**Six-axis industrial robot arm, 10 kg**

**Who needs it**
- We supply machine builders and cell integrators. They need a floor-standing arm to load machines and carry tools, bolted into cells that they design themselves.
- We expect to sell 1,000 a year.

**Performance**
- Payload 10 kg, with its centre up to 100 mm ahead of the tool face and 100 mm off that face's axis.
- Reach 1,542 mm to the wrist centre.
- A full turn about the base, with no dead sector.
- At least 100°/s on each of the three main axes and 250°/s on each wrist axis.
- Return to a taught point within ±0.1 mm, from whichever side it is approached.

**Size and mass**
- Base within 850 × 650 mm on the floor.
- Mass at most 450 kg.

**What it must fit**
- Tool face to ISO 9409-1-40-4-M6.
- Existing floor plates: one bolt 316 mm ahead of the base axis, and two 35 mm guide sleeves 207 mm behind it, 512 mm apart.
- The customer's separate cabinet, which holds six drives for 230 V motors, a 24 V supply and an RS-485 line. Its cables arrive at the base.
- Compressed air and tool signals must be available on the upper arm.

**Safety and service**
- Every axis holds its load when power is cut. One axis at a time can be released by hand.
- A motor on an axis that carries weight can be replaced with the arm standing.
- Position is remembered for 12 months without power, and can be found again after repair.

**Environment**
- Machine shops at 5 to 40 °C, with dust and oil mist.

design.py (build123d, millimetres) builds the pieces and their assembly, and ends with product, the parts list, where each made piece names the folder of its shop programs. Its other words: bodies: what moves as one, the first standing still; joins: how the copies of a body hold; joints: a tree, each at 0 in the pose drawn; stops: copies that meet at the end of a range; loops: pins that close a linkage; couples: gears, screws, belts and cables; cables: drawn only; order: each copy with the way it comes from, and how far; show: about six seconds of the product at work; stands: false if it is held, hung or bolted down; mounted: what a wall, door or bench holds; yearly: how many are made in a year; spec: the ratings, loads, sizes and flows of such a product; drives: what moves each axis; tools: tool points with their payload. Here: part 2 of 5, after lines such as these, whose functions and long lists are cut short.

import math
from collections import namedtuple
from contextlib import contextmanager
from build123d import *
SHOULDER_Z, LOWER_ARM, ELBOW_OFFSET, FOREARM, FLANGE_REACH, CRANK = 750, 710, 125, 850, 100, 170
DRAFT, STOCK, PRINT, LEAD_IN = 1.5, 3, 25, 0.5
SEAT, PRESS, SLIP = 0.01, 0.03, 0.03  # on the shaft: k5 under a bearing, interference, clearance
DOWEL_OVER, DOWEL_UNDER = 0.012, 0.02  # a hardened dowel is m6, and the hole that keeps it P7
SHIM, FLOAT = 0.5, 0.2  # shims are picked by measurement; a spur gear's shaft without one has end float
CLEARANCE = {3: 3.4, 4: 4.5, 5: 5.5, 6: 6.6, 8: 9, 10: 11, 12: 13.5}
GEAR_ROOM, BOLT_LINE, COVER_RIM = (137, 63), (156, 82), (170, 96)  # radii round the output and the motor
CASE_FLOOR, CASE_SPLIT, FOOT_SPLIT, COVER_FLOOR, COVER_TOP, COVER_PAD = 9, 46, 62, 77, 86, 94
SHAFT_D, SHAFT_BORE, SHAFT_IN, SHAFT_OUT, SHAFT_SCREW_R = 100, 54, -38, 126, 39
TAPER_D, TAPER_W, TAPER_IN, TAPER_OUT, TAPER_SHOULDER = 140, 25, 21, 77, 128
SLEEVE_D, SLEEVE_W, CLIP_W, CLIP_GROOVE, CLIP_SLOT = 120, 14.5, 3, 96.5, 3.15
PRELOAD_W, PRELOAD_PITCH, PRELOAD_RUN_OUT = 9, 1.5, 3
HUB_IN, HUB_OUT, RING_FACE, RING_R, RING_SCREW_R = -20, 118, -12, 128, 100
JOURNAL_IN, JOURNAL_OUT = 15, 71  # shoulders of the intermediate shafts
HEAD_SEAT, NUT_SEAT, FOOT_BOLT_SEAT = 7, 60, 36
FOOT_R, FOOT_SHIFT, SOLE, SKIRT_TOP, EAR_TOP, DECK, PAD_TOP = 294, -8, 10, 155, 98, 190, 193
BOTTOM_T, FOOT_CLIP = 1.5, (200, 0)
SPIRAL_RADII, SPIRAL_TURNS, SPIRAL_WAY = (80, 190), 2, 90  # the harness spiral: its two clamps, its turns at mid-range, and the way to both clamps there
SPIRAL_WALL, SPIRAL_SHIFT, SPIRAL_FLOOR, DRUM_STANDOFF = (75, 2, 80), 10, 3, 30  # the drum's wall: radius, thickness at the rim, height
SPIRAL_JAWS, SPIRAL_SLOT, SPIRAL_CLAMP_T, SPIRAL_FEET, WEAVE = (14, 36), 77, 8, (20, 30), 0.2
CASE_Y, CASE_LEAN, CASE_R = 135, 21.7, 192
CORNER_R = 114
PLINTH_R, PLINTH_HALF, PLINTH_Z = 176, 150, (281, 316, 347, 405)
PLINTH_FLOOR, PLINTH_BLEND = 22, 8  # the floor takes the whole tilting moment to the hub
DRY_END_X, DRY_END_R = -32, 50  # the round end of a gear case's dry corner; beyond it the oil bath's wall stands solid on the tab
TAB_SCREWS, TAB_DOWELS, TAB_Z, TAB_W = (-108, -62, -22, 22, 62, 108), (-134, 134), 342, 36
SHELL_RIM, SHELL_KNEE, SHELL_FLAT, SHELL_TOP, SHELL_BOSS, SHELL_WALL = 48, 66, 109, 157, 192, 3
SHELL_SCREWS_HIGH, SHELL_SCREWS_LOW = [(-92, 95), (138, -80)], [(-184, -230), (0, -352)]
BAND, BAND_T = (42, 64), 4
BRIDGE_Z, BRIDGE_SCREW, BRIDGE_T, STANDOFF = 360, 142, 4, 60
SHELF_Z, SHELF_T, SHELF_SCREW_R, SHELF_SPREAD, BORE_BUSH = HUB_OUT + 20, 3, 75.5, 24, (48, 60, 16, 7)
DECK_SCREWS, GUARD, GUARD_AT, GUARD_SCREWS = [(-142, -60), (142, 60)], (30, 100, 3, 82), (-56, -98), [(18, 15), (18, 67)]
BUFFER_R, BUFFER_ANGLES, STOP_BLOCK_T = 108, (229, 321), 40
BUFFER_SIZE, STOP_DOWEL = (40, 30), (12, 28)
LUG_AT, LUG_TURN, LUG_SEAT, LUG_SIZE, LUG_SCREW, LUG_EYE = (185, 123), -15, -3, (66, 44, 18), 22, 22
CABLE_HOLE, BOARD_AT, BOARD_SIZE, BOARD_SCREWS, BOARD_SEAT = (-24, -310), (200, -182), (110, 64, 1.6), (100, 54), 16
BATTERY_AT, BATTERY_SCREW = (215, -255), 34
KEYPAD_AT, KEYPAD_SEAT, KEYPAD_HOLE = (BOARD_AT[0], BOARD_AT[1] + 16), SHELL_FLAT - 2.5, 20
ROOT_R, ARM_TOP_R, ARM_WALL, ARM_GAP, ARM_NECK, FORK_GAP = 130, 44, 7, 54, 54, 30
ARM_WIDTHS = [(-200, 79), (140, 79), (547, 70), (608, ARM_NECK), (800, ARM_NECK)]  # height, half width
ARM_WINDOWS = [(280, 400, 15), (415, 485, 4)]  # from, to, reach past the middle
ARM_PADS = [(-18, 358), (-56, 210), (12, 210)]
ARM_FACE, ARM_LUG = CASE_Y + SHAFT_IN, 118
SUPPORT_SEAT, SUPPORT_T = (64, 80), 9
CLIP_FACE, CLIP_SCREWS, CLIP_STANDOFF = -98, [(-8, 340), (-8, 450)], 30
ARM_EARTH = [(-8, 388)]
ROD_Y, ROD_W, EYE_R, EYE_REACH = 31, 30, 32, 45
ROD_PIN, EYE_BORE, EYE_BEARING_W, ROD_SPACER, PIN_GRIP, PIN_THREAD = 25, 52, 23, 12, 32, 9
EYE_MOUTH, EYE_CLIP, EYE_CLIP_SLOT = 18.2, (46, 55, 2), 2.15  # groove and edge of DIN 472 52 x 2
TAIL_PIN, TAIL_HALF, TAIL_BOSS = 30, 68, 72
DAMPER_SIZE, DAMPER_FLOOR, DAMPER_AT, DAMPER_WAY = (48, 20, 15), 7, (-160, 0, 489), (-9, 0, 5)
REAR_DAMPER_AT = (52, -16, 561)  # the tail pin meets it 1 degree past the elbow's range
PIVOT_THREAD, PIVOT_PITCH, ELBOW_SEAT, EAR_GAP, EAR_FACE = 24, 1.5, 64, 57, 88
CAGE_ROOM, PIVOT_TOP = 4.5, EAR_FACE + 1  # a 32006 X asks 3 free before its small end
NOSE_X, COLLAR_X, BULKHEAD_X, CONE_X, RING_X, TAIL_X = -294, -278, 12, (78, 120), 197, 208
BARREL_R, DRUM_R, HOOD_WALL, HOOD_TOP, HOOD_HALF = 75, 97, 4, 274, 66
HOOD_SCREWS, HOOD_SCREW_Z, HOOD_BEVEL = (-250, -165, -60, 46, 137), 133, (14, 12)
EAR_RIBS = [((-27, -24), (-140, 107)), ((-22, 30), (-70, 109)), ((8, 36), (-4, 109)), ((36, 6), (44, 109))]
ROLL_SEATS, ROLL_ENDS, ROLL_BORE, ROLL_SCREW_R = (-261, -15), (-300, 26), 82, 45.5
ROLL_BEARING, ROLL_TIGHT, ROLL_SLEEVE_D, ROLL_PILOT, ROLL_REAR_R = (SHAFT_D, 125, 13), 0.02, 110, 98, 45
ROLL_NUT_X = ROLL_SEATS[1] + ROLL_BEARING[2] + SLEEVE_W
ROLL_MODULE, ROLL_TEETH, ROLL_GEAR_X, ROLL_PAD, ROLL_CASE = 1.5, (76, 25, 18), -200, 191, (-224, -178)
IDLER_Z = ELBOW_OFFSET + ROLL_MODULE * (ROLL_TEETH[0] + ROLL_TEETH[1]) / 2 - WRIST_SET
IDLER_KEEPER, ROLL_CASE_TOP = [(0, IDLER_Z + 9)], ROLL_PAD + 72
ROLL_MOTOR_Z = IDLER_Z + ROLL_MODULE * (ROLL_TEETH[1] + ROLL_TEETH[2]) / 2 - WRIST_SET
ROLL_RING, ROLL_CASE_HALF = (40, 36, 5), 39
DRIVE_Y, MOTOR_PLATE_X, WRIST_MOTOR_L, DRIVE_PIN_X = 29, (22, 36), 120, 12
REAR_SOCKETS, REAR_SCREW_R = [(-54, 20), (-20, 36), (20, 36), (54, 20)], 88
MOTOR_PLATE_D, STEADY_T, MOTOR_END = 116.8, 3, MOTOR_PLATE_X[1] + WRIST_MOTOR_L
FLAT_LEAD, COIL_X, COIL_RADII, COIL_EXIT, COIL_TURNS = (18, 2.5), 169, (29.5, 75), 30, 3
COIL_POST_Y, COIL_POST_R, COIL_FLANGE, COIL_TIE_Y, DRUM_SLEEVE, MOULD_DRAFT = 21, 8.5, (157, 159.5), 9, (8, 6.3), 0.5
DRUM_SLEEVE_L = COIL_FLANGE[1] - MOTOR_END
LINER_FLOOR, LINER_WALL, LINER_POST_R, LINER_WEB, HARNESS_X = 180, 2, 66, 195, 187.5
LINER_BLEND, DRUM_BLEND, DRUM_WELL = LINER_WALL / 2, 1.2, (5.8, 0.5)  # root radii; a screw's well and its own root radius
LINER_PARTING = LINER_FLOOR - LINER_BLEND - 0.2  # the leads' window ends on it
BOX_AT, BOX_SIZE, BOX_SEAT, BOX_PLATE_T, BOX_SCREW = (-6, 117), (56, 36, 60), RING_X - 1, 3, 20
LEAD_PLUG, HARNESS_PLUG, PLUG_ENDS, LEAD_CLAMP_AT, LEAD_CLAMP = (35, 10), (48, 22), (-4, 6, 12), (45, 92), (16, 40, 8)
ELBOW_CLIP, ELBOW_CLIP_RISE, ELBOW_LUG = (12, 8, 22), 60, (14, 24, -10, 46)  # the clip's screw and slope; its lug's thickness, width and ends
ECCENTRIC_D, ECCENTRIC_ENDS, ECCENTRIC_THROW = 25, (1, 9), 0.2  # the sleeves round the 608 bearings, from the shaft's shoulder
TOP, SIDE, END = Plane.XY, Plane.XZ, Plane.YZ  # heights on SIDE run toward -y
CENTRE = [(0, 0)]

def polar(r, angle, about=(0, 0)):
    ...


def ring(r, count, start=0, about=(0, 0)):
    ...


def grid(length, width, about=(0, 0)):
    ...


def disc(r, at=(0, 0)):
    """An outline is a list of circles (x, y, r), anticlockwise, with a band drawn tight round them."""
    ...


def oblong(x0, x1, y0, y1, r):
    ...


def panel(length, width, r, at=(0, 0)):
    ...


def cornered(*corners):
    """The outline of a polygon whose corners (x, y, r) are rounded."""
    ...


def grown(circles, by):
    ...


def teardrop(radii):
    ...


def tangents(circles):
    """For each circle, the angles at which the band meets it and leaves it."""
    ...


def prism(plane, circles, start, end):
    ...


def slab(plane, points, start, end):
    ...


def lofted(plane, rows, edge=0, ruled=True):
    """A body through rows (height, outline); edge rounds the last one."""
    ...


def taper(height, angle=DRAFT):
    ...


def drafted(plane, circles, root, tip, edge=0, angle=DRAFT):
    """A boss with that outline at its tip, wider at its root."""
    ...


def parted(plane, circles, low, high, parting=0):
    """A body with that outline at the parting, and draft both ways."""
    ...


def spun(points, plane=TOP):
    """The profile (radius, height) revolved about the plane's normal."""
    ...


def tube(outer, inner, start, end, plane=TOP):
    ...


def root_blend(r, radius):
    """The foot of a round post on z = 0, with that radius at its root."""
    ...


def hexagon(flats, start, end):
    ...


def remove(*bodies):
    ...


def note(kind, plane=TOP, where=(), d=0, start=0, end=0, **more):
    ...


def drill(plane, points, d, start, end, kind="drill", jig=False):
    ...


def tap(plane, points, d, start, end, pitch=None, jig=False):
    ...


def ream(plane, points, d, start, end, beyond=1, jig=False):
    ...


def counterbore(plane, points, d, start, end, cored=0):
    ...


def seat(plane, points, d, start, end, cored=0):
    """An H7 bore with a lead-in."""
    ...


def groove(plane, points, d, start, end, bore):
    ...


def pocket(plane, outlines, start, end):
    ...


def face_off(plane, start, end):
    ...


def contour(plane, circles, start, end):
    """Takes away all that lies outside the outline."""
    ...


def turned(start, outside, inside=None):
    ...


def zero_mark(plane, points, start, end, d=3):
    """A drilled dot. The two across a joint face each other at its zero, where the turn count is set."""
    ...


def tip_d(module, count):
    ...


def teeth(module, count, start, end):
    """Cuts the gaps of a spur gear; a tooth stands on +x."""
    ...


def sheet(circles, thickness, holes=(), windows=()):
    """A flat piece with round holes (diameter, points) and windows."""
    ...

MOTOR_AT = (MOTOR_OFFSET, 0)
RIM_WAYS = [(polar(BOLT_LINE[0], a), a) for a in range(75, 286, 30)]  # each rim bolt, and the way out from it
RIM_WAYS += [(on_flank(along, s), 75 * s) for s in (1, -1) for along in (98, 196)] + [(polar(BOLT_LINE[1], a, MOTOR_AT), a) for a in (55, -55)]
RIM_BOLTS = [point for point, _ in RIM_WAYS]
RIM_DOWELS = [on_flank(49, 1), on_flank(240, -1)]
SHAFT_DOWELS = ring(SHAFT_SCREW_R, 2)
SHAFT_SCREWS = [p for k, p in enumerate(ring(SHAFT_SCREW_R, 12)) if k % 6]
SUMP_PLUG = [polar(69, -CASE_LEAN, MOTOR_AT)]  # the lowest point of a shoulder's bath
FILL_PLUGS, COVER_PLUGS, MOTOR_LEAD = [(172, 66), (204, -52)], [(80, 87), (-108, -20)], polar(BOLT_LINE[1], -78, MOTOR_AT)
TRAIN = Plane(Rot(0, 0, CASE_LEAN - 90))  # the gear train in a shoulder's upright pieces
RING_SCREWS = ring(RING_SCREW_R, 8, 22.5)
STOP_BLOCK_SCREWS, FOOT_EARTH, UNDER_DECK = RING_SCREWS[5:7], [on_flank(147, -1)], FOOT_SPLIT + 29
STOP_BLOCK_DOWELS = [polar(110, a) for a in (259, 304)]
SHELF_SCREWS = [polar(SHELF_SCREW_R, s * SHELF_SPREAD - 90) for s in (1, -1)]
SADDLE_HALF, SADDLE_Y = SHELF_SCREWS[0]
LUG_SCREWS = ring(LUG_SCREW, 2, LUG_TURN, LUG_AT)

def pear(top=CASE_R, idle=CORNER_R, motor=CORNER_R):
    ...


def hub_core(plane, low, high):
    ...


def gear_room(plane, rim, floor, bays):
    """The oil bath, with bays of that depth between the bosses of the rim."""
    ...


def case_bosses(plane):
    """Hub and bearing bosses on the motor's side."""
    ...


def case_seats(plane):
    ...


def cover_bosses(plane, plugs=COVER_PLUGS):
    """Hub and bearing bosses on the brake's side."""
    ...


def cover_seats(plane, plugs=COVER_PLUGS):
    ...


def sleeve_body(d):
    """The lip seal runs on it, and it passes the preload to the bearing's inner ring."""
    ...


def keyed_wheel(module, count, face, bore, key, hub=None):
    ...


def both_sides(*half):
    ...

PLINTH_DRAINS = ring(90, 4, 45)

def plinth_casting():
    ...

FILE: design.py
def make_plinth():
    bottom, parting, _, top = PLINTH_Z
    joint = DECK + FOOT_SPLIT - SHAFT_IN
    with BuildPart() as piece:
        add(plinth_casting())
        drill(TOP, PLINTH_DRAINS, 8, bottom, bottom + PLINTH_FLOOR + 2, jig=True)
        zero_mark(SIDE, [(0, bottom + 7)], PLINTH_R, PLINTH_R - 3)
        seat(TOP, CENTRE, SHAFT_D + 0.05, bottom, joint, cored=SHAFT_BORE - 2)
        tap(TOP, SHAFT_SCREWS, 10, joint, parting + 2)
        ream(TOP, SHAFT_DOWELS[1:], 8, joint, joint + 13)
        pocket(TOP, [oblong(s * 98, s * 166, -92, 92, 11) for s in (1, -1)], BRIDGE_Z + 4, BRIDGE_Z)
        tap(TOP, DECK_SCREWS, 6, BRIDGE_Z, BRIDGE_Z - 12)
        for s in (1, -1):
            pocket(SIDE, [oblong(-130, 130, parting + 1, PLINTH_Z[2] + 14, 11)], s * (PLINTH_R + 1), s * (CASE_Y + 5))
            pocket(SIDE, [oblong(-170, 170, parting + 1, top + 14, 11)], s * (CASE_Y + 5), s * CASE_Y)
            tap(SIDE, [(x, TAB_Z) for x in TAB_SCREWS], 12, s * CASE_Y, s * (CASE_Y - 29))
            ream(SIDE, [(x, TAB_Z) for x in TAB_DOWELS], 8, s * CASE_Y, s * (CASE_Y - 12))
    return piece.part


BRIDGE_SCREWS = ring(BRIDGE_SCREW, 2, 90)


def make_harness_bridge():
    """Passes behind the spiral drum. It carries the spiral's outer clamp, and a clip that keeps the signal cables outside the spiral."""
    feet, (near, far) = [polar(SPIRAL_RADII[1] + x, SPIRAL_WAY) for x in SPIRAL_FEET], BRIDGE_SCREWS[::-1]
    with BuildPart() as piece:
        sheet([(*near, 12), (*FOOT_CLIP, 12), (*feet[1], 12), (*far, 12), (FOOT_CLIP[0] - 55, 0, -20)], BRIDGE_T, [(CLEARANCE[6], BRIDGE_SCREWS), (CLEARANCE[4], feet)])
        tap(TOP, [FOOT_CLIP], 6, BRIDGE_T, -2, jig=True)
    return piece.part


DRUM_SCREWS = ring(SHAFT_SCREW_R, 2, SPIRAL_WAY)


def make_spiral_drum():
    """Hangs under the axis 1 shaft and turns with it, so the cables in the shaft aren't twisted. Its wall is a snail of two half circles,
    with the spiral's inner clamp in the step: the second turn passes over the clamp."""
    (r, wall, height), floor = SPIRAL_WALL, SPIRAL_FLOOR
    rim, lean = floor + height, taper(height, MOULD_DRAFT)
    with BuildPart() as piece:
        add(prism(TOP, disc(r + SPIRAL_SHIFT + 3, (SPIRAL_SHIFT, 0)), 0, floor))
        for side, shift in ((1, 0), (-1, SPIRAL_SHIFT)):
            outside = r + shift - lean
            band = drafted(TOP, disc(outside, (shift, 0)), floor, rim, angle=MOULD_DRAFT) - drafted(TOP, disc(outside - wall - lean, (shift, 0)), rim, floor, angle=MOULD_DRAFT)
            add(band & slab(TOP, grid(4 * r, 2 * r, (0, side * r)), floor, rim))
        remove(drafted(TOP, oblong(r - 10, r + 30, -SPIRAL_CLAMP_T / 2 - 2, SPIRAL_CLAMP_T / 2 + 2, 1), rim, floor, angle=MOULD_DRAFT))
        fillet(piece.edges().filter_by_position(Axis.Z, floor - 0.01, floor + 0.01).filter_by(lambda e: e.length < 4 * r), DRUM_BLEND)
        add([prism(TOP, disc(6, at), floor, DRUM_SLEEVE_L) for at in DRUM_SCREWS])
        remove(tube(SHAFT_BORE, 0, 0, floor), *[prism(TOP, disc(DRUM_SLEEVE[0] / 2 + 0.1, at), 0, DRUM_SLEEVE_L) for at in DRUM_SCREWS])
        remove(*[prism(TOP, disc(CLEARANCE[4] / 2, (SPIRAL_RADII[0] - x, 0)), 0, floor) for x in SPIRAL_FEET])
    return piece.part


SPIRAL_CLAMP_SCREW = [(5, SPIRAL_CLAMP_T / 2)]


def make_spiral_clamp():
    """A hairpin with a step for each size of cable. It is sprung open to take the band, and a screw across its mouth squeezes it."""
    (jaw, back), end = SPIRAL_JAWS, SPIRAL_SLOT + 3
    sizes = sorted({d for d, _ in LANES.values()})
    steps = []
    for d in sizes:
        depths = [spiral_depth(lane) for lane in LANES if LANES[lane][0] == d]
        steps += [(d / 2, min(depths) - d / 4, 1), (d / 2, max(depths) + d / 4, 1)]
    slot = [(sizes[0] / 2, 0, 1), *steps[1:-1], (sizes[-1] / 2, SPIRAL_SLOT, sizes[-1] / 2 - 0.5)]
    with BuildPart() as piece:
        sheet(cornered((jaw, end, 5), (jaw, 0, 1), *slot, *[(-x, y, r) for x, y, r in slot[::-1]], (-back, 0, 1), (-back, 16, 5), (-jaw, end, 5)), SPIRAL_CLAMP_T)
        tap(SIDE, [(-x, SPIRAL_CLAMP_T / 2) for x in SPIRAL_FEET], 4, 0, -11, jig=True)
        drill(END, SPIRAL_CLAMP_SCREW, CLEARANCE[4], jaw, 0, jig=True)
        tap(END, SPIRAL_CLAMP_SCREW, 4, 0, -13, jig=True)
    return piece.part


def make_plinth_deck():
    edge = [(-148, 90, 5), (-108, 90, 5), (-88, 104, 5), (88, 104, 5), (108, 90, 5), (148, 90, 5)]
    with BuildPart() as piece:
        sheet(both_sides(*edge), BRIDGE_T, [(CLEARANCE[6], DECK_SCREWS), (SHAFT_BORE, CENTRE)])
        tap(TOP, [(s * (GUARD_AT[0] - x), s * (GUARD_AT[1] + along)) for s in (1, -1) for x, along in GUARD_SCREWS], 4, BRIDGE_T, -2, jig=True)
    return piece.part


def make_harness_guard():
    """Stands beside each shoulder motor, in front of the cables."""
    foot, height, wall, length = GUARD
    with BuildPart() as piece:
        add(slab(TOP, [(0, 0), (foot, 0), (foot, wall), (wall, wall), (wall, height), (0, height)], 0, length))
        drill(SIDE, GUARD_SCREWS, CLEARANCE[4], 0, -wall - 1, jig=True)
    return piece.part


def buffer_faces():
    return [Plane((*polar(BUFFER_R, angle), RING_FACE - BUFFER_SIZE[0] / 2 - 1), (0, 0, 1), (*polar(1, angle + turn), 0)) for angle, turn in zip(BUFFER_ANGLES, (-90, 90))]


def make_stop_block():
    """Two hardened dowels take the blow; the screws only hold it on."""
    (first, last), top = BUFFER_ANGLES, RING_FACE - STOP_BLOCK_T
    corners = [(87, first, 2), (129, first, 2), (132, 256, 40), (128, 294, 40), (129, last, 2), (87, last, 2), (94, 295, 40), (94, 255, 40)]
    with BuildPart() as piece:
        add(prism(TOP, oblong(-100, 112, -132, -40, 1), top, RING_FACE))
        contour(TOP, cornered(*[(*polar(r, angle), blend) for r, angle, blend in corners]), top, RING_FACE)
        counterbore(TOP, STOP_BLOCK_SCREWS, 14, top, top + 9)
        drill(TOP, STOP_BLOCK_SCREWS, CLEARANCE[8], top + 9, RING_FACE + 1)
        ream(TOP, STOP_BLOCK_DOWELS, STOP_DOWEL[0], RING_FACE, RING_FACE - STOP_DOWEL[1] / 2 - 1)
        for face in buffer_faces():
            tap(face, CENTRE, 8, 0, -17, jig=True)
    return piece.part


def make_lifting_lug():
    length, height, thickness = LUG_SIZE
    with BuildPart() as piece:
        add(slab(SIDE, grid(length + 4, height + 4, (0, height / 2)), -thickness / 2, thickness / 2))
        shoulders = [(length / 2 - 1, 1, 1), (length / 2 - 4, 14, 4)]
        contour(SIDE, [*shoulders, (0, height - 20, 20), *[(-x, z, r) for x, z, r in shoulders[::-1]]], thickness / 2, -thickness / 2)
        counterbore(SIDE, [(0, height - 20)], LUG_EYE, thickness / 2, -thickness / 2 - 0.5)
        counterbore(TOP, ring(LUG_SCREW, 2), 14, height - 4, 12)
        drill(TOP, ring(LUG_SCREW, 2), CLEARANCE[8], 12, -1)
    return piece.part


def dry_corner():
    """The room for the boards. It follows the case's outer wall down to its round end over the tab."""
    hub, idle, _ = inside = grown(pear(), -10)
    return [(*polar(hub[2] - 10, tangents(inside)[0][1]), 10), idle, (DRY_END_X, idle[1] - idle[2] + DRY_END_R, DRY_END_R)]


def gear_case_casting():
    top = CASE_SPLIT + STOCK
    with BuildPart() as piece:
        add(drafted(TOP, grown(pear(), -taper(CASE_SPLIT)), top, 0, 10))
        add(drafted(TOP, oblong(-PLINTH_HALF, PLINTH_HALF, PLINTH_Z[1] + 4 - SHOULDER_Z, PLINTH_Z[3] - 24 - SHOULDER_Z, 6), top, -2))
        dry = drafted(TOP, dry_corner(), top, CASE_FLOOR - 1, 4) & drafted(TRAIN, oblong(20, 420, -400, -30, 10), top, 0)
        remove(dry - drafted(TRAIN, teardrop(COVER_RIM), 0, top))
        add(drafted(TRAIN, disc(RING_R), 2, RING_FACE - 2, angle=15))
        gear_room(TRAIN, top, CASE_FLOOR, 21)
        case_bosses(TRAIN)
        add([drafted(TOP, disc(9, at), 2, CASE_FLOOR + 4, angle=10) for at in RING_SCREWS + STOP_BLOCK_DOWELS])
        add(drafted(TRAIN, [(*at, 11) for at in LUG_SCREWS], 1, LUG_SEAT - 2, angle=10))
        add([drafted(TOP, disc(9, at), 2, top, angle=3) for at in SHELL_SCREWS_LOW])
        add([drafted(TRAIN, disc(6, at), 2, BOARD_SEAT + 2, angle=10) for at in grid(*BOARD_SCREWS, BOARD_AT) + ring(BATTERY_SCREW, 2, 0, BATTERY_AT)])
        add([drafted(TOP, [(x, -315, 2.5), (x, high, 2.5)], 1, -3, angle=20) for x, high in ((-180, -130), (-162, -150), (-144, -175), (-126, -200))])
        remove(hub_core(TRAIN, TAPER_IN + 6, HUB_IN - STOCK), drafted(TOP, disc(23, CABLE_HOLE), CASE_FLOOR, -1, angle=3))
    return piece.part


def make_gear_case():
    row = TAB_Z - SHOULDER_Z
    with BuildPart() as piece:
        add(gear_case_casting())
        face_off(TOP, CASE_SPLIT + STOCK, CASE_SPLIT)
        case_seats(TRAIN)
        note("land", TOP, CENTRE, 2 * RING_R + 4, RING_FACE - 2, RING_FACE, cored=170)
        remove(tube(2 * RING_R + 4, 170, RING_FACE - 2, RING_FACE))
        tap(TOP, RING_SCREWS, 8, RING_FACE, RING_FACE + 16)
        tap(TOP, [polar(RING_R - 11, a) for a in (15, -15, -30)], 5, RING_FACE, RING_FACE + 8)
        ream(TOP, STOP_BLOCK_DOWELS, STOP_DOWEL[0] - DOWEL_UNDER, RING_FACE, RING_FACE + STOP_DOWEL[1] / 2 + 0.5)
        zero_mark(TOP, ring(RING_R - 6, 2), RING_FACE, RING_FACE + 2)
        pocket(TRAIN, [[(*at, 14) for at in LUG_SCREWS]], LUG_SEAT - 2, LUG_SEAT)
        tap(TRAIN, LUG_SCREWS, 8, LUG_SEAT, LUG_SEAT + 15)
        pocket(TOP, [oblong(-170, 170, row - 36, row + 44, 11)], -2, 0)
        corners = [(x, y, -r) for x, y, r in pear()[:0:-1]]
        pocket(TOP, [[(-165, row - 25, 11), (165, row - 25, 11), (165, row + 32, 11), *corners, (-165, row + 32, 11)]], CASE_SPLIT, TAB_W)
        inland = [(x, y) for x, y in RIM_BOLTS if x > 0 > y]
        counterbore(TRAIN, inland, 26, -0.5, HEAD_SEAT)
        pocket(TRAIN, [[(*at, 13), *[(*polar(17, way + turn, at), 6.5) for turn in (-24, 24)]] for at, way in RIM_WAYS if at not in inland], -0.5, HEAD_SEAT)
        drill(TRAIN, RIM_BOLTS, CLEARANCE[10], CASE_SPLIT, HEAD_SEAT - 1)
        ream(TRAIN, RIM_DOWELS, 8, CASE_SPLIT, CASE_SPLIT - 12, beyond=35)
        counterbore(TOP, [(x, row) for x in TAB_SCREWS], 20, TAB_W, TAB_W - 12)
        drill(TOP, [(x, row) for x in TAB_SCREWS], CLEARANCE[12], TAB_W - 12, -3)
        ream(TOP, [(x, row) for x in TAB_DOWELS], 8, 0, 13)
        tap(TOP, SHELL_SCREWS_LOW, 6, CASE_SPLIT, CASE_SPLIT - 12)
        posts = grid(*BOARD_SCREWS, BOARD_AT) + ring(BATTERY_SCREW, 2, 0, BATTERY_AT)
        counterbore(TRAIN, posts, 15, BOARD_SEAT + 2, BOARD_SEAT)
        tap(TRAIN, posts, 3, BOARD_SEAT, BOARD_SEAT - 8, jig=True)
    return piece.part


def gear_cover_casting():
    with BuildPart() as piece:
        rim = teardrop(COVER_RIM)
        add(lofted(TRAIN, [(CASE_SPLIT - STOCK, rim), (NUT_SEAT - 1, grown(rim, -0.5)), (COVER_TOP, grown(rim, -12))], 8))
        gear_room(TRAIN, CASE_SPLIT - STOCK, COVER_FLOOR, 16)
        add(cover_bosses(TRAIN, COVER_PLUGS + SUMP_PLUG))
        remove(hub_core(TRAIN, JOURNAL_OUT, HUB_OUT + STOCK))
        add([drafted(TOP, disc(9, at), COVER_TOP - 2, COVER_PAD + 2, angle=10) for at in SHELL_SCREWS_HIGH])
        add([drafted(TOP, disc(9, at), COVER_FLOOR + 2, COVER_FLOOR - 3, angle=10) for at in SHELL_SCREWS_HIGH])
    return piece.part


def make_gear_cover():
    with BuildPart() as piece:
        add(gear_cover_casting())
        face_off(TOP, CASE_SPLIT - STOCK, CASE_SPLIT)
        cover_seats(TRAIN, COVER_PLUGS + SUMP_PLUG)
        pocket(TRAIN, [[(*at, 13), (*polar(14, way, at), 13)] for at, way in RIM_WAYS], COVER_TOP + 0.5, NUT_SEAT)
        drill(TRAIN, RIM_BOLTS, CLEARANCE[10], CASE_SPLIT, NUT_SEAT + 1)
        ream(TRAIN, RIM_DOWELS, 8, CASE_SPLIT, CASE_SPLIT + 13, beyond=28)
        counterbore(TOP, SHELL_SCREWS_HIGH, 22, COVER_PAD + 2, COVER_PAD)
        tap(TOP, SHELL_SCREWS_HIGH, 6, COVER_PAD, COVER_PAD - 12)
        tap(TOP, SHELF_SCREWS, 4, HUB_OUT, HUB_OUT - 10)
    return piece.part


def make_harness_shelf():
    """Stands still over the screw heads of the axis 2 shaft. The arm's cables are clamped on it, and bend from its edge into the bore."""
    with BuildPart() as piece:
        sheet(oblong(-SADDLE_HALF - 7, SADDLE_HALF + 7, SADDLE_Y - 9, -BORE_BUSH[1] / 2, 5), SHELF_T, [(CLEARANCE[4], SHELF_SCREWS)])
    return piece.part


def shoulder_body(wall=0, rim=SHELL_RIM):
    """A cone up to the tear-shaped crown, with a lower flat over the dry corner and a boss over the resolver."""
    flat, top, inset = SHELL_FLAT - wall, SHELL_TOP - wall, 1.05 * wall
    rise = lambda height: (height - SHELL_KNEE) / (SHELL_TOP - SHELL_KNEE)
    cone = lambda height, idle: grown(pear(CASE_R - 1 - 42 * rise(height), idle, CORNER_R - 1 - 34 * rise(height)), -inset)

    def crown(height, flare):
        hub, _, motor = cone(height, 0)
        return height, [hub, (motor[0] / 2, motor[1] / 2, (hub[2] + motor[2]) / 2 + flare), motor]

    with BuildPart() as body:
        corner = [(SHELL_KNEE, 1), (SHELL_FLAT - 7 - wall / 3, 6 - 0.1 * wall), (SHELL_FLAT - 2 - 0.8 * wall, 9 - 0.35 * wall), (flat, 14 - 0.8 * wall)]
        add(lofted(TOP, [(rim, grown(pear(), taper(SHELL_KNEE - rim, 3) - 1 - inset))] + [(height, cone(height, CORNER_R - less)) for height, less in corner]))
        add(lofted(TOP, [crown(flat, 13 + wall / 2), crown(flat + 7, 5 + wall / 4), crown(flat + 20, 1.2 + wall / 20), crown(top, 0.4 + wall / 20)], 9 - wall, ruled=False))
        add(lofted(TRAIN, [(top - 1, disc(62 - 0.6 * wall, MOTOR_AT)), (SHELL_BOSS - wall, disc(45 - 0.6 * wall, MOTOR_AT))], 7 - wall))
        remove(drafted(TRAIN, [(*at, 14 + 0.4 * wall) for at in ring(42, 2, 180, KEYPAD_AT)], flat + 0.5, KEYPAD_SEAT - wall, angle=45))
    return body.part


def make_shoulder_cover():
    with BuildPart() as piece:
        add(shoulder_body())
        remove(shoulder_body(SHELL_WALL, SHELL_RIM - 1))
        drill(TOP, SHELL_SCREWS_HIGH, 7, SHELL_TOP + 1, SHELL_TOP - 5, jig=True)
        drill(TOP, SHELL_SCREWS_LOW, 7, SHELL_FLAT + 1, SHELL_FLAT - 5, jig=True)
        drill(TRAIN, [KEYPAD_AT], KEYPAD_HOLE, KEYPAD_SEAT + 1, KEYPAD_SEAT - 5, jig=True)
    return piece.part


def band_body(thickness, low=BAND[0], high=BAND[1]):
    return lofted(TOP, [(height, grown(pear(), thickness - 0.3 - (height - BAND[0]) / 30)) for height in (low, high)])


def make_rim_band():
    """Stretched over the gap between gear case and shoulder cover."""
    with BuildPart() as piece:
        add(band_body(BAND_T))
        fillet(piece.edges().group_by(Axis.Z)[-1], 2)
        remove(band_body(0))
    return piece.part


def make_bearing_support():
    """Goes into the lower arm first, whose bore sets it in line with the two axis 2 bearings. It is clamped last, by spanner, through its wide holes."""
    (low, high), back = SUPPORT_SEAT, CASE_Y + RING_FACE
    with BuildPart() as piece:
        turned(low - 13.2, [(120 + SEAT, low - 4.15), (116, low), (120 + SEAT, high), (128, 92), (180, back - SUPPORT_T), (228, back)], [(108, 102), (136, 111), (172, back)])
        drill(TOP, RING_SCREWS, 10, back, back - SUPPORT_T - 1)
    return piece.part


def bare_board():
    with BuildPart() as piece:
        sheet(panel(*BOARD_SIZE[:2], 2), BOARD_SIZE[2], [(3.2, grid(*BOARD_SCREWS))])
    return piece.part


def make_brake_board():
    return bare_board()


def make_measurement_board():
    return bare_board()


# ---------------------------------------------------------------- lower arm, crank and rod
def by_width(rows):
    return slab(END, [(half, z) for z, half in rows] + [(-half, z) for z, half in rows[::-1]], -300, 300)


ARM_SIDE = [(0, 0, ROOT_R), (92, 146, -40), (0, LOWER_ARM, ARM_TOP_R), (-48, 610, 50), (-97, 100, 40)]

def lower_arm_skin():
    with BuildPart() as body:
        add(parted(SIDE, ARM_SIDE, -90, 90) & by_width(ARM_WIDTHS))
        fillet([e for e in body.edges() if min(abs((e @ t).Y) for t in (0, 1)) > 1 and e.bounding_box().size.Z > 0.01], 6)
        for s in (1, -1):
            remove(drafted(SIDE, cornered((-22, 625, 4), (52, 455, 4), (120, 625, 4)), s * 82, s * ARM_NECK, angle=12))
            add(drafted(SIDE, panel(22, 22, 3, (-18, 358)), s * 66, s * 80, angle=10))
            add(drafted(SIDE, panel(88, 22, 3, (-22, 210)), s * 70, s * 82, angle=10))
            remove(drafted(SIDE, panel(78, 12, 2, (-22, 210)), s * 82, s * 80.5, angle=20))
            add(drafted(SIDE, disc(20, (0, LOWER_ARM)), s * 50, s * (ARM_NECK + 2)))
        add(drafted(SIDE, disc(90), 70, SUPPORT_SEAT[1] + 4 + STOCK, angle=40))
        add(drafted(SIDE, disc(64), -70, -ARM_FACE - 3 - STOCK, angle=35))
        add(drafted(SIDE, oblong(-15, 15, 92, 126, 5), -70, -ARM_LUG, 3, 3))
        add(parted(SIDE, cornered((-100, 436, 3), (-160, 470, 4), (-156, 484, 3), (-100, 512, 3)), -54, 54))
        add(parted(SIDE, cornered((-150, 472, 2), (-165, 480, 1), (-155, 498, 1), (-136, 488, 2)), -24, 24))
        x, y, z = REAR_DAMPER_AT
        add(parted(SIDE, oblong(x - 12, x + 0.5, z - 14, z + 14, 3), -y - 28, -y + 28))
        add(parted(SIDE, cornered((-110, 280, 2), (-131, 280, 2), (-126.5, 342, 2), (-110, 342, 2)), -54, 8))
    return body.part


def lower_arm_core():
    """The hollow, with its prints through the crank's opening, the rear windows and the elbow fork."""
    widths = [(-200, ARM_GAP), (72, ARM_GAP), (108, 71), (185, 70), (440, 65), (470, ARM_NECK - ARM_WALL), (620, ARM_NECK - ARM_WALL), (665, FORK_GAP), (800, FORK_GAP)]
    with BuildPart() as body:
        room = parted(SIDE, grown(ARM_SIDE, -ARM_WALL), -90, 90)
        add(room & by_width(widths))
        add(room & by_width([(400, 60), (440, 64.5), (545, 62), (604, 46)]) & parted(SIDE, cornered((-160, 410, 4), (62, 410, 4), (-25, 610, 4), (-160, 610, 4)), -90, 90))
        add(parted(SIDE, oblong(-10, 170, -170, 195, 10), -ARM_GAP, ARM_GAP))
        add(parted(SIDE, cornered((90, 606, 8), (90, 790, 8), (-110, 790, 8), (-110, 672, 8), (0, 672, 8), (0, 606, 8)), -FORK_GAP, FORK_GAP))
        add(lofted(SIDE, [(height, grown(oblong(-106, 10, -160, -58, 18), -taper(height))) for height in (-2, 0, ARM_GAP - 4)], 14))
        add(spun([(88, 0), (ROOT_R - ARM_WALL - 1, 0), (ROOT_R - ARM_WALL - 3, 67), (96, 67), (90, ARM_GAP)], SIDE))
        add([drafted(SIDE, disc(70), 0, SUPPORT_SEAT[1] + PRINT), drafted(SIDE, disc(SHAFT_BORE / 2 - 5), 0, -ARM_FACE - PRINT)])
        add([parted(SIDE, oblong(10, 95, low, high, 6), -past, 44) for low, high, past in ARM_WINDOWS])
        remove(*[parted(SIDE, oblong(-125, CLIP_FACE, z - 10, z + 10, 3), -22, 20) for _, z in CLIP_SCREWS + ARM_EARTH])
    return body.part


def damper_seats():
    return [Plane(DAMPER_AT, (0, 1, 0), DAMPER_WAY).offset(-0.5), Plane(REAR_DAMPER_AT, (0, 1, 0), (1, 0, 0))]


def make_lower_arm():
    elbow = [(0, LOWER_ARM)]
    with BuildPart() as piece:
        add(lower_arm_skin())
        remove(lower_arm_core())
        counterbore(SIDE, CENTRE, 140, -ARM_FACE - 3 - STOCK, -ARM_FACE - 3)
        seat(SIDE, CENTRE, SHAFT_D + 0.05, -ARM_FACE - 3, -ARM_FACE)
        counterbore(SIDE, CENTRE, SHAFT_BORE, -ARM_FACE, 1 - ARM_GAP, cored=SHAFT_BORE - 10)
        tap(SIDE, SHAFT_SCREWS, 10, -ARM_FACE, 22 - ARM_FACE)
        ream(SIDE, SHAFT_DOWELS, 8, -ARM_FACE, 13 - ARM_FACE, beyond=31)  # one takes the diamond pin; both hold the casting in the mill
        face_off(SIDE, SUPPORT_SEAT[1] + 4 + STOCK, SUPPORT_SEAT[1] + 4)
        seat(SIDE, CENTRE, 150, SUPPORT_SEAT[1] + 4, ARM_GAP - 1, cored=138)
        for s in (1, -1):
            counterbore(SIDE, elbow, 44, s * (ARM_NECK + 2), s * ARM_NECK)
            seat(SIDE, elbow, 28, s * ARM_NECK, s * (ARM_NECK - 8))
            tap(SIDE, elbow, PIVOT_THREAD, s * (ARM_NECK - 8), s * (FORK_GAP - 4), PIVOT_PITCH)
            tap(SIDE, ARM_PADS, 6, s * 82, s * 62, jig=True)
        tap(END, CLIP_SCREWS + ARM_EARTH, 6, CLIP_FACE, CLIP_FACE - 11.5, jig=True)
        tap(END, [(24, 311)], 8, -130, -108, jig=True)
        for face, depth in zip(damper_seats(), (11, 17)):
            tap(face, CENTRE, 6, 1, -depth, jig=True)
        zero_mark(END, [(66, 0)], -ROOT_R, 4 - ROOT_R)
        zero_mark(SIDE, [(0, LOWER_ARM - 56)], ARM_NECK, ARM_NECK - 2)
    return piece.part


CRANK_FACE = EYE_BEARING_W / 2 + ROD_SPACER - ROD_Y


def crank_casting():
    with BuildPart() as piece:
        add(parted(SIDE, [(0, 0, 54), (CRANK, 0, 29)], 22, 49, 36))
        add(drafted(SIDE, disc(SHAFT_D / 2 + 1.5), 48, ARM_FACE + STOCK))
        add(drafted(SIDE, disc(25, (CRANK, 0)), 23, CRANK_FACE - STOCK, angle=4))
        remove(drafted(SIDE, disc(SHAFT_BORE / 2 - 4), ARM_FACE + STOCK, 36), drafted(SIDE, disc(SHAFT_BORE / 2 - 4), 21, 36))
    return piece.part


def make_crank():
    with BuildPart() as piece:
        add(crank_casting())
        face_off(SIDE, CRANK_FACE - STOCK, CRANK_FACE)
        ream(SIDE, [(CRANK, 0)], ROD_PIN, CRANK_FACE, CRANK_FACE + PIN_GRIP + 2)
        face_off(SIDE, ARM_FACE + STOCK, ARM_FACE)
        note("land", SIDE, CENTRE, SHAFT_D + 10, ARM_FACE, 50, cored=SHAFT_D)
        remove(tube(SHAFT_D + 10, SHAFT_D, 50, ARM_FACE, SIDE))
        counterbore(SIDE, CENTRE, SHAFT_BORE, ARM_FACE, 21, cored=SHAFT_BORE - 10)
        tap(SIDE, SHAFT_SCREWS, 10, ARM_FACE, ARM_FACE - 22)
        ream(SIDE, SHAFT_DOWELS, 8, ARM_FACE, ARM_FACE - 13)
        counterbore(SIDE, [(CRANK, 0)], ROD_PIN + 9, 49.5, CRANK_FACE + PIN_GRIP)
    return piece.part


def make_rod_tube():
    with BuildPart() as piece:
        with BuildSketch(TOP.offset(EYE_REACH)):
            RectangleRounded(ROD_W, ROD_W, 4)
            RectangleRounded(ROD_W - 6, ROD_W - 6, 1, mode=Mode.SUBTRACT)
        extrude(amount=LOWER_ARM - 2 * EYE_REACH)
    return piece.part


def make_rod_eye():
    """Its bearing's outer ring is shut in between a shoulder and a circlip."""
    half, ring_face = ROD_W / 2, EYE_BEARING_W / 2
    with BuildPart() as piece:
        add(slab(TOP, grid(2 * EYE_REACH, 2 * EYE_REACH + 2), -half, EYE_MOUTH))
        contour(TOP, [(0, 0, EYE_R), (half - 1, EYE_REACH - 2, 2), (1 - half, EYE_REACH - 2, 2)], EYE_MOUTH, -half)
        counterbore(TOP, CENTRE, EYE_BORE - 6, EYE_MOUTH, -half - 0.5)
        seat(TOP, CENTRE, EYE_BORE, EYE_MOUTH, -ring_face, cored=EYE_BORE - 6)
        groove(TOP, CENTRE, EYE_CLIP[1], ring_face + EYE_CLIP_SLOT, ring_face, EYE_BORE)
    return piece.part


def make_rod_pin():
    """Pressed through the crank. The rod's 12.9 kN at peak torque and the end of the range bend it to 200 MPa, with 140 on the iron."""
    grip = PIN_GRIP + ROD_SPACER + EYE_BEARING_W
    with BuildPart() as piece:
        turned(-7, [(ROD_PIN + 7, 0), (ROD_PIN + PRESS, PIN_GRIP), (ROD_PIN, grip + PIN_THREAD)])
        note("thread", d=ROD_PIN, start=grip + PIN_THREAD, end=grip - 2, pitch=1.5)
        hexagon_socket(10, -7, 1)
    return piece.part


def make_tail_pin():
    """Lies in both ears of the upper arm, with 25 MPa on the aluminium at peak torque. Its nut clamps the rod's bearing against the far ear."""
    start = 3 - TAIL_HALF
    with BuildPart() as piece:
        turned(start, [(TAIL_PIN - SEAT, ROD_Y - EYE_BEARING_W / 2), (ROD_PIN, TAIL_BOSS + PIN_THREAD)])
        note("thread", d=ROD_PIN, start=TAIL_BOSS + PIN_THREAD, end=TAIL_BOSS - 2, pitch=1.5)
        hexagon_socket(10, start, start + 8)
    return piece.part


def hexagon_socket(flats, start, end):
    drill(TOP, CENTRE, flats, start, end + math.copysign(2, end - start))
    note("socket", d=flats, start=start, end=end)
    remove(hexagon(flats, start, end))


def make_elbow_pivot():
    """Its collar runs close in the ear's bore, and keeps the grease in the bearing, clear of its cage."""
    with BuildPart() as piece:
        turned(FORK_GAP + 1, [(PIVOT_THREAD, ARM_NECK - 7), (28 - SLIP, ARM_NECK), (37, EAR_GAP - 1), (47.4, ELBOW_SEAT - CAGE_ROOM), (30, PIVOT_TOP)])
        note("thread", d=PIVOT_THREAD, start=FORK_GAP + 1, end=ARM_NECK - 9.5, pitch=PIVOT_PITCH)
        note("thread", d=30, start=PIVOT_TOP, end=ELBOW_SEAT + 15, pitch=1.5)
        hexagon_socket(12, PIVOT_TOP, PIVOT_TOP - 10)
    return piece.part


def make_elbow_cap():
    with BuildPart() as piece:
        turned(EAR_FACE - 6, [(55 + 3 * PRESS, EAR_FACE), (78, EAR_FACE + 4)], [(49, PIVOT_TOP + 1), (0, EAR_FACE + 4)])
    return piece.part


# ---------------------------------------------------------------- upper arm
ROLL = Plane((0, 0, ELBOW_OFFSET), (0, 1, 0), (1, 0, 0))  # square to axis 4
ROLL_CASE_SCREWS = grid(ROLL_CASE[1] - ROLL_CASE[0] - 12, 64, (sum(ROLL_CASE) / 2, 0))
ROLL_CASE_DOWELS = ring(33, 2, 90, (ROLL_GEAR_X, 0))
ROLL_CASE_PLAN, IDLER_WINDOW = oblong(*ROLL_CASE, -ROLL_CASE_HALF, ROLL_CASE_HALF, 5), panel(24, 52, 6.5, (ROLL_GEAR_X, 0))
REAR_SCREWS = ring(REAR_SCREW_R, 8, 45)
TAIL_FACE = ROD_Y + EYE_BEARING_W / 2 + ROD_SPACER
BOX_PLATE_SCREWS, RING_EARTH, LINER_POSTS = [polar(REAR_SCREW_R, a) for a in (76, 104)], polar(REAR_SCREW_R, 121), ring(LINER_POST_R, 3, 60)
CHIN_Z = ELBOW_OFFSET - BARREL_R - 5
EAR_BOSSES = [(-75, 73), (76, 76), (72, 0)]
ELBOW_CLIP_SEAT = Plane(Pos(*ELBOW_CLIP) * Rot(0, -ELBOW_CLIP_RISE, 0) * Rot(180, 0, 0))


def barrel(less, front, back):
    """The round body about axis 4, which widens into the drum."""
    return spun([(0, front), (BARREL_R - less, front), (BARREL_R - less, CONE_X[0] + less / 4), (DRUM_R - less, CONE_X[1] + less / 4), (DRUM_R - less, back), (0, back)], ROLL.rotated((90, 0, 0)))


def hood_seat(x):
    """Half the width over the hood's screw seats."""
    return (BARREL_R if x < CONE_X[0] else DRUM_R) - 1.5


def housing_skin():
    front, back = NOSE_X - STOCK - 2, TAIL_X + STOCK + 2
    with BuildPart() as body:
        add(barrel(0, front, back))
        remove(slab(SIDE, grid(RING_X - COLLAR_X, 200, ((RING_X + COLLAR_X) / 2, ELBOW_OFFSET + 100)), -120, 120))
        add(barrel(HOOD_WALL + 0.5, COLLAR_X - 1, RING_X + 1))
        add(parted(SIDE, [(-152, 110, 5), (0, 0, 50), (48, 110, 5)], -77, 77))
        add(parted(SIDE, cornered((10, -38, 4), (TAIL_X - 1, -38, 30), (TAIL_X - 1, 100, 4), (10, 100, 4)), -TAIL_HALF, TAIL_HALF))
        add(parted(SIDE, oblong(NOSE_X + 2, NOSE_X + 36, CHIN_Z, CHIN_Z + 12, 2), -14, 14))
        add(parted(SIDE, oblong(ROLL_CASE[0] - 3, ROLL_CASE[1] + 3, 150, ROLL_PAD + STOCK, 2), -41, 41))
        for s in (1, -1):
            add(drafted(SIDE, disc(40), s * 76, s * (EAR_FACE + 2), angle=15))
            add([drafted(SIDE, disc(9, at), s * 60, s * 84, 2, 14) for at in EAR_BOSSES])
            ribs = [drafted(SIDE, [(*low, 2), (*high, 2)], s * 70, s * 87, angle=8) for low, high in EAR_RIBS]
            add([rib & slab(END, [(-88, 20), (-88, -40), (88, -40), (88, 20), (77.5, 114), (-77.5, 114)], -160, 100) for rib in ribs])
        add(drafted(SIDE, disc(21, (CRANK, 0)), 2 - TAIL_HALF, -TAIL_BOSS - 2, angle=15))
        add(parted(SIDE, oblong(front, back, -200, 400, 10), 1 - DRUM_R, DRUM_R - 1), mode=Mode.INTERSECT)  # a flat on each side to lie on
    return body.part


def clip_lug():
    """Hangs between the cheeks of the lower arm. Its clip points down that arm, so the cables bend little at either end of the elbow's range."""
    thickness, width, low, high = ELBOW_LUG
    return parted(Plane(ELBOW_CLIP_SEAT.location * SIDE.location), oblong(low, high, -thickness, 0, 2), -width / 2, width / 2)


def housing_cores():
    """The bore with the open trough behind it, and the space between the ears."""
    with BuildPart() as bore:
        add(spun([(0, NOSE_X - 50), (60, NOSE_X - 50), (60, BULKHEAD_X), (64, BULKHEAD_X), (64, CONE_X[0] + 3), (86, CONE_X[1] + 3), (86, RING_X - 6),
                  (80, RING_X - 3), (80, TAIL_X + 50), (0, TAIL_X + 50)], ROLL.rotated((90, 0, 0))))
        add(parted(SIDE, oblong(BULKHEAD_X, RING_X - 2, HOOD_SCREW_Z + 7, 250, 8), -105, 105))
        add(prism(TOP, oblong(134, RING_X - 3, -50, 50, 8), 15, 70) & barrel(0, 0, TAIL_X))
    with BuildPart() as ears:
        add(parted(SIDE, oblong(-190, TAIL_X + 40, -85, 100, 10), -EAR_GAP, EAR_GAP))
        remove(barrel(0, NOSE_X, TAIL_X + 50), drafted(SIDE, disc(19, (CRANK, 0)), -EAR_GAP - 1, 2 - TAIL_FACE, angle=15), clip_lug())
    return [bore.part, ears.part]


def make_arm_housing():
    roll_seat = ROLL_BEARING[1] - ROLL_TIGHT
    with BuildPart() as piece:
        add(housing_skin())
        for core in housing_cores():
            remove(core)
        for s in (1, -1):
            counterbore(SIDE, CENTRE, 86, s * (EAR_FACE + 2), s * EAR_FACE)
            counterbore(SIDE, CENTRE, 48, s * EAR_FACE, s * (EAR_GAP - 1))
            seat(SIDE, CENTRE, 55, s * EAR_FACE, s * ELBOW_SEAT, cored=48)
            tap(SIDE, EAR_BOSSES[:2], 8, s * 84, s * 72)
            tap(SIDE, EAR_BOSSES[2:], 8, s * 84, s * (EAR_GAP - 3), jig=True)
            for x in HOOD_SCREWS:
                tap(SIDE, [(x, HOOD_SCREW_Z)], 4, s * (hood_seat(x) - 3), s * (hood_seat(x) - 11.1), jig=True)
        seat(SIDE, [(CRANK, 0)], TAIL_PIN, TAIL_HALF, EAR_GAP - 1)
        counterbore(SIDE, [(CRANK, 0)], 46, -TAIL_BOSS - 2, -TAIL_BOSS)
        seat(SIDE, [(CRANK, 0)], ROD_PIN, -TAIL_BOSS, 3 - TAIL_FACE)
        pocket(TOP, [oblong(CRANK - 34, CRANK + 34, TAIL_FACE - 24, TAIL_FACE, 11)], -21, 21)
        zero_mark(TOP, [(0, -66)], -50, -46)
        zero_mark(TOP, [(NOSE_X + 9, 0)], CHIN_Z, CHIN_Z + 2)
        pocket(TOP, [oblong(ROLL_CASE[0] - 5, ROLL_CASE[1] + 9, -54, 54, 11)], ROLL_PAD + 6, ROLL_PAD - SHIM)
        pocket(TOP, [IDLER_WINDOW], ROLL_PAD, ROLL_PAD - 14)
        tap(TOP, ROLL_CASE_SCREWS, 5, ROLL_PAD, ROLL_PAD - 10)
        ream(TOP, ROLL_CASE_DOWELS, 4, ROLL_PAD, ROLL_PAD - 6)
        face_off(ROLL, TAIL_X + STOCK + 2, TAIL_X)
        note("deep seat", ROLL, CENTRE, roll_seat, BULKHEAD_X + 2, ROLL_SEATS[1])
        remove(tube(roll_seat, 0, ROLL_SEATS[1], BULKHEAD_X + 2, ROLL))
        tap(ROLL, REAR_SCREWS[:3], 4, TAIL_X + STOCK + 2, RING_X - 6, jig=True)
        tap(ROLL, REAR_SCREWS[3:], 4, TAIL_X, TAIL_X - 8.5)
        counterbore(ROLL, BOX_PLATE_SCREWS, 8, TAIL_X, TAIL_X - 5)
        drill(ROLL, BOX_PLATE_SCREWS, CLEARANCE[4], TAIL_X - 5, BOX_SEAT - 3)
        tap(ROLL, [RING_EARTH], 6, TAIL_X, BOX_SEAT - 3)
        pocket(TOP, [oblong(BOX_SEAT - 24, BOX_SEAT, -72, 72, 11)], ELBOW_OFFSET + DRUM_R, ELBOW_OFFSET + 60)
        tap(ELBOW_CLIP_SEAT, CENTRE, 6, 0, -ELBOW_LUG[0] - 2, jig=True)
        face_off(ROLL, NOSE_X - STOCK - 2, NOSE_X)
        seat(ROLL, CENTRE, roll_seat, NOSE_X, ROLL_SEATS[0], cored=118)
    return piece.part


def hood_body(wall=0):
    plan = [(NOSE_X + 6 + HOOD_HALF, 0, HOOD_HALF), (TAIL_X - 22, 22 - HOOD_HALF, 22), (TAIL_X - 22, HOOD_HALF - 22, 22)]
    (bevel, drop), lean = HOOD_BEVEL, taper(HOOD_TOP - HOOD_BEVEL[1] - ELBOW_OFFSET)
    rows = [(ELBOW_OFFSET - 1, wall), (HOOD_TOP - drop - 0.45 * wall, wall + lean), (HOOD_TOP - wall, 0.37 * wall + lean + bevel)]
    with BuildPart() as body:
        add(lofted(TOP, [(height, grown(plan, -inset)) for height, inset in rows]))
        fillet([edge for edge in body.edges().filter_by(Plane.XY) if edge.center().Z > ELBOW_OFFSET], 6 - wall)
        add(barrel(wall, NOSE_X - 20 - wall, TAIL_X + 20 + wall))
        fillet(body.edges(Select.NEW), 5 + wall)
    return body.part


def hood_arches():
    """Room for the housing's collar and rear ring."""
    return [spun([(0, end - way * 70), (r + 1, end - way * 70), (r + 1, end + way), (0, end + way * 12)], ROLL) for r, end, way in ((BARREL_R, COLLAR_X, 1), (DRUM_R, RING_X, -1))]


def hood_moulding():
    with BuildPart() as piece:
        add(hood_body())
        remove(hood_body(HOOD_WALL))
        remove(*hood_arches())
        split(bisect_by=TOP.offset(ELBOW_OFFSET + 1))
    return piece.part


def make_hood():
    with BuildPart() as piece:
        add(hood_moulding())
        for s in (1, -1):
            for row in (HOOD_SCREWS[:-1], HOOD_SCREWS[-1:]):
                points, half = [(x, HOOD_SCREW_Z) for x in row], hood_seat(row[0])
                counterbore(SIDE, points, 9, s * (half + 2), s * half)
                drill(SIDE, points, CLEARANCE[4], s * half, s * (half - 5))
    return piece.part


def make_rear_plate():
    with BuildPart() as piece:
        sheet(disc(DRUM_R - 1), 3, [(CLEARANCE[4], REAR_SCREWS + LINER_POSTS)], [panel(20, 20, 2, at) for at in REAR_SOCKETS])
    return piece.part


BOX_SCREWS = ring(BOX_SCREW, 2, 0, BOX_AT)


def make_box_plate():
    """Stands on the housing's rear ring, and carries the connection box and the lead clamp under the hood."""
    with BuildPart() as piece:
        sheet(cornered((-34, 79, 4), (51, 79, 4), (51, 100, 4), (22, 135, 4), (-34, 135, 4)), BOX_PLATE_T, [(CLEARANCE[4], BOX_SCREWS + [LEAD_CLAMP_AT])])
        tap(TOP, BOX_PLATE_SCREWS, 4, BOX_PLATE_T, -2, jig=True)
    return piece.part


LEAD_CLAMP_SCREW = [(LEAD_CLAMP[1] - 4, LEAD_CLAMP[2] / 2)]


def make_lead_clamp():
    """A screw across its fork squeezes both flat leads, so that the coil never pulls on their plugs."""
    (width, length, thickness), slot = LEAD_CLAMP, FLAT_LEAD[1]
    floor = BOX_SEAT - BOX_PLATE_T - COIL_X - FLAT_LEAD[0] / 2 - 0.5
    with BuildPart() as piece:
        half = [(width / 2, 0, 1), (width / 2, length, 1), (slot, length, 1), (slot, floor, 1)]
        sheet(cornered(*half, *[(-x, y, r) for x, y, r in half[::-1]]), thickness)
        tap(SIDE, [(0, thickness / 2)], 4, 0, -11, jig=True)
        drill(END, LEAD_CLAMP_SCREW, CLEARANCE[3], -width / 2, -1, jig=True)
        tap(END, LEAD_CLAMP_SCREW, 3, width / 2, 1, jig=True)
    return piece.part


ROLL_FRONT_SCREWS = ring(ROLL_SCREW_R, 12, 15)
ROLL_REAR_SCREWS = [polar(ROLL_REAR_R, a) for a in (70, 110, 250, 290)]
ROLL_DOWEL, ROLL_REAR_DOWEL = [(0, ROLL_SCREW_R)], [(0, ROLL_REAR_R)]


def make_tube_shaft():
    """Runs in two angular contact bearings, back to back. Its shoulders stand off both, so that the nut draws them against the circlip in front, to 1.5 kN."""
    (front, back), journal = ROLL_ENDS, SHAFT_D + SEAT
    flank = ROLL_SEATS[0] - ROLL_BEARING[2] - CLIP_W
    with BuildPart() as piece:
        turned(front, [(journal, flank), (CLIP_GROOVE, flank + CLIP_SLOT), (journal, ROLL_SEATS[0] + 1), (104, ROLL_GEAR_X - 9), (tip_d(ROLL_MODULE, ROLL_TEETH[0]), ROLL_GEAR_X + 9),
                       (103, ROLL_SEATS[1] - 1), (journal, ROLL_NUT_X - PRELOAD_RUN_OUT), (SHAFT_D, ROLL_NUT_X + PRELOAD_W), (ROLL_PILOT - SLIP, back)], [(ROLL_BORE, back)])
        note("thread", d=SHAFT_D, start=back, end=ROLL_NUT_X - 0.5, pitch=PRELOAD_PITCH)
        for screws, d, dowel, end, way in ((ROLL_FRONT_SCREWS, 5, ROLL_DOWEL, front, 1), (ROLL_REAR_SCREWS, 4, ROLL_REAR_DOWEL, back, -1)):
            tap(TOP, screws, d, end, end + 12 * way, jig=True)
            ream(TOP, dowel, 4, end, end + 6 * way, jig=True)
        teeth(ROLL_MODULE, ROLL_TEETH[0], ROLL_GEAR_X - 9, ROLL_GEAR_X + 9)
    return piece.part


def make_roll_sleeve():
    return sleeve_body(ROLL_SLEEVE_D)


def make_case_shim():
    """Lies under the roll gear case, and sets the idler's mesh with the tube shaft. It is cut from shim steel in steps of 0.02."""
    with BuildPart() as piece:
        sheet(ROLL_CASE_PLAN, SHIM, [(CLEARANCE[5], ROLL_CASE_SCREWS), (CLEARANCE[4], ROLL_CASE_DOWELS)], [IDLER_WINDOW])
    return piece.part


def make_eccentric_ring():
    """Centres motor 4. Turned by its notches, it sets the pinion's mesh with the idler; the motor's screws then hold the setting."""
    outer, bore, width = ROLL_RING
    with BuildPart() as piece:
        turned(0, [(outer - SEAT, width)], [(bore - 4, width)])
        seat(TOP, [(ECCENTRIC_THROW, 0)], bore, 0, width - 0.8, cored=bore - 4)
        pocket(TOP, [[(s * outer / 2, 0, 2) for s in (-1, 1)]], 0, 1.5)
    return piece.part


def make_roll_gear_case():
    (front, back), top = ROLL_CASE, ROLL_CASE_TOP
    with BuildPart() as piece:
        add(prism(TOP, oblong(front - 2, back + 2, -41, 41, 1), ROLL_PAD, top))
        contour(TOP, ROLL_CASE_PLAN, ROLL_PAD, top)
        pocket(TOP, [panel(22, 54, 10.5, (ROLL_GEAR_X, 0))], ROLL_PAD, ROLL_MOTOR_Z + 19)
        ream(TOP, ROLL_CASE_DOWELS, 4, ROLL_PAD, ROLL_PAD + 7)
        for end, middle in ((ROLL_PAD, ROLL_PAD + 38), (top, ROLL_PAD + 34)):
            drill(TOP, ROLL_CASE_SCREWS, CLEARANCE[5], end, middle, jig=True)
        counterbore(END, [(0, ROLL_MOTOR_Z)], ROLL_RING[1] - 2, back, ROLL_GEAR_X + 9)
        seat(END, [(-ECCENTRIC_THROW, ROLL_MOTOR_Z)], ROLL_RING[0], back, back - ROLL_RING[2], cored=ROLL_RING[1] - 2)
        tap(END, grid(48, 48, (0, ROLL_MOTOR_Z)), 4, back, back - 9.5)
        ream(END, [(0, IDLER_Z)], 10 - DOWEL_UNDER, front, front + 40)
        tap(END, IDLER_KEEPER, 4, front, front + 10)
        tap(TOP, [(ROLL_GEAR_X, 0)], 12, top, top - 14, 1.5)
    return piece.part


def make_roll_idler():
    with BuildPart() as piece:
        turned(-10.7, [(20, -8), (tip_d(ROLL_MODULE, ROLL_TEETH[1]), 8), (20, 10.7)], [(14, 10.7)])
        teeth(ROLL_MODULE, ROLL_TEETH[1], -8, 8)
    return piece.part


def make_roll_pinion():
    return keyed_wheel(ROLL_MODULE, ROLL_TEETH[2], (-9, 9), 11, 4)


WRIST_MOTOR_AT = ring(DRIVE_Y, 2)
WRIST_MOTOR_SCREWS = ring(22, 4, 45)


COIL_POSTS, COIL_WINDOW = ring(COIL_POST_Y, 2, 90), panel(46, 26, 6)
LEAD_OUTLET = (COIL_POST_R + FLAT_LEAD[1] / 2, -2)


def make_coil_drum():
    """Turns with the wrist motors, behind them. Each motor's flat lead is tied to a tongue, and goes round a post onto the drum."""
    (face, floor), top, r = COIL_FLANGE, COIL_X + FLAT_LEAD[0] / 2 + 0.5, COIL_RADII[0] - 0.5
    halves = [Plane(Rot(0, 0, turn)) for turn in (0, 180)]
    with BuildPart() as piece:
        add([prism(TOP, disc(COIL_RADII[1] - 1), face, floor), drafted(TOP, disc(r), floor, top, angle=MOULD_DRAFT)])
        remove(drafted(TOP, disc(r - 2.2), top, floor, angle=MOULD_DRAFT))
        fillet(piece.edges().filter_by(GeomType.CIRCLE).group_by(Axis.Z)[1].sort_by(SortBy.RADIUS)[:2], DRUM_BLEND)
        for half in halves:
            remove(drafted(half, oblong(2, 14, 15, 35, 1), top, floor, angle=MOULD_DRAFT))
            add(half.location * Pos(*COIL_POSTS[0], floor) * root_blend(COIL_POST_R - 0.1, DRUM_BLEND))
        remove(prism(TOP, COIL_WINDOW, face, floor + DRUM_BLEND))
        for half in halves:
            add(drafted(half, disc(COIL_POST_R - 0.2, COIL_POSTS[0]), floor, top, angle=MOULD_DRAFT))
            add(drafted(half, oblong(COIL_POST_R - 2.1, COIL_POST_R - 0.4, 2, COIL_POST_Y, 0.7), floor, top, angle=MOULD_DRAFT))
            add(prism(half, disc(6, COIL_POSTS[0]), MOTOR_END, face))
            remove(drafted(half, disc(DRUM_WELL[0], COIL_POSTS[0]), top, floor, DRUM_WELL[1], MOULD_DRAFT), prism(half, disc(DRUM_SLEEVE[0] / 2 + 0.1, COIL_POSTS[0]), MOTOR_END, floor))
    return piece.part


def make_coil_liner():
    """A smooth cup on the rear plate, in which the two leads lie like a clock spring. They wind from 3.0 turns on its wall to 4.6 on the drum:
    590 degrees, of which axis 4 takes 400."""
    bore, back, rim = COIL_RADII[1], LINER_FLOOR + LINER_WALL, COIL_FLANGE[0] - 0.5
    with BuildPart() as piece:
        add(drafted(TOP, disc(bore + LINER_WALL - 0.2), back, rim, angle=MOULD_DRAFT))
        fillet(piece.edges().group_by(Axis.Z)[-1], LINER_BLEND + LINER_WALL)
        remove(drafted(TOP, disc(bore), rim, LINER_FLOOR, LINER_BLEND, MOULD_DRAFT), drafted(TOP, disc(23, polar(bore, COIL_EXIT + 13)), rim, LINER_PARTING, angle=MOULD_DRAFT))
        add([drafted(TOP, disc(4.3, at), back, TAIL_X, angle=MOULD_DRAFT) for at in LINER_POSTS])
        fillet(piece.edges().filter_by_position(Axis.Z, back - 0.01, back + 0.01).filter_by(lambda e: e.length < bore), LINER_BLEND)
        for at in LINER_POSTS:
            remove(drafted(TOP, disc(1.6, at), TAIL_X, LINER_WEB + 1, angle=MOULD_DRAFT), drafted(TOP, disc(2.4, at), LINER_FLOOR, LINER_WEB - 1, angle=MOULD_DRAFT))
    return piece.part


def make_motor_plate():
    front, back = MOTOR_PLATE_X
    screws = [(x + u, y + v) for x, y in WRIST_MOTOR_AT for u, v in WRIST_MOTOR_SCREWS]
    with BuildPart() as piece:
        turned(front, [(MOTOR_PLATE_D, back)])
        seat(TOP, CENTRE, ROLL_PILOT, front, ROLL_ENDS[1])
        counterbore(TOP, screws, 8, front, back - 5)
        drill(TOP, screws, CLEARANCE[4], back - 5, back + 1)
        drill(TOP, ROLL_REAR_SCREWS, CLEARANCE[4], ROLL_ENDS[1], back + 1)
        ream(TOP, ROLL_REAR_DOWEL, 4, ROLL_ENDS[1], ROLL_ENDS[1] + 5.5)
        seat(TOP, WRIST_MOTOR_AT, 30, back, ROLL_ENDS[1] - 1)
        tap(TOP, COIL_POSTS, 6, back, ROLL_ENDS[1] - 2)
    return piece.part
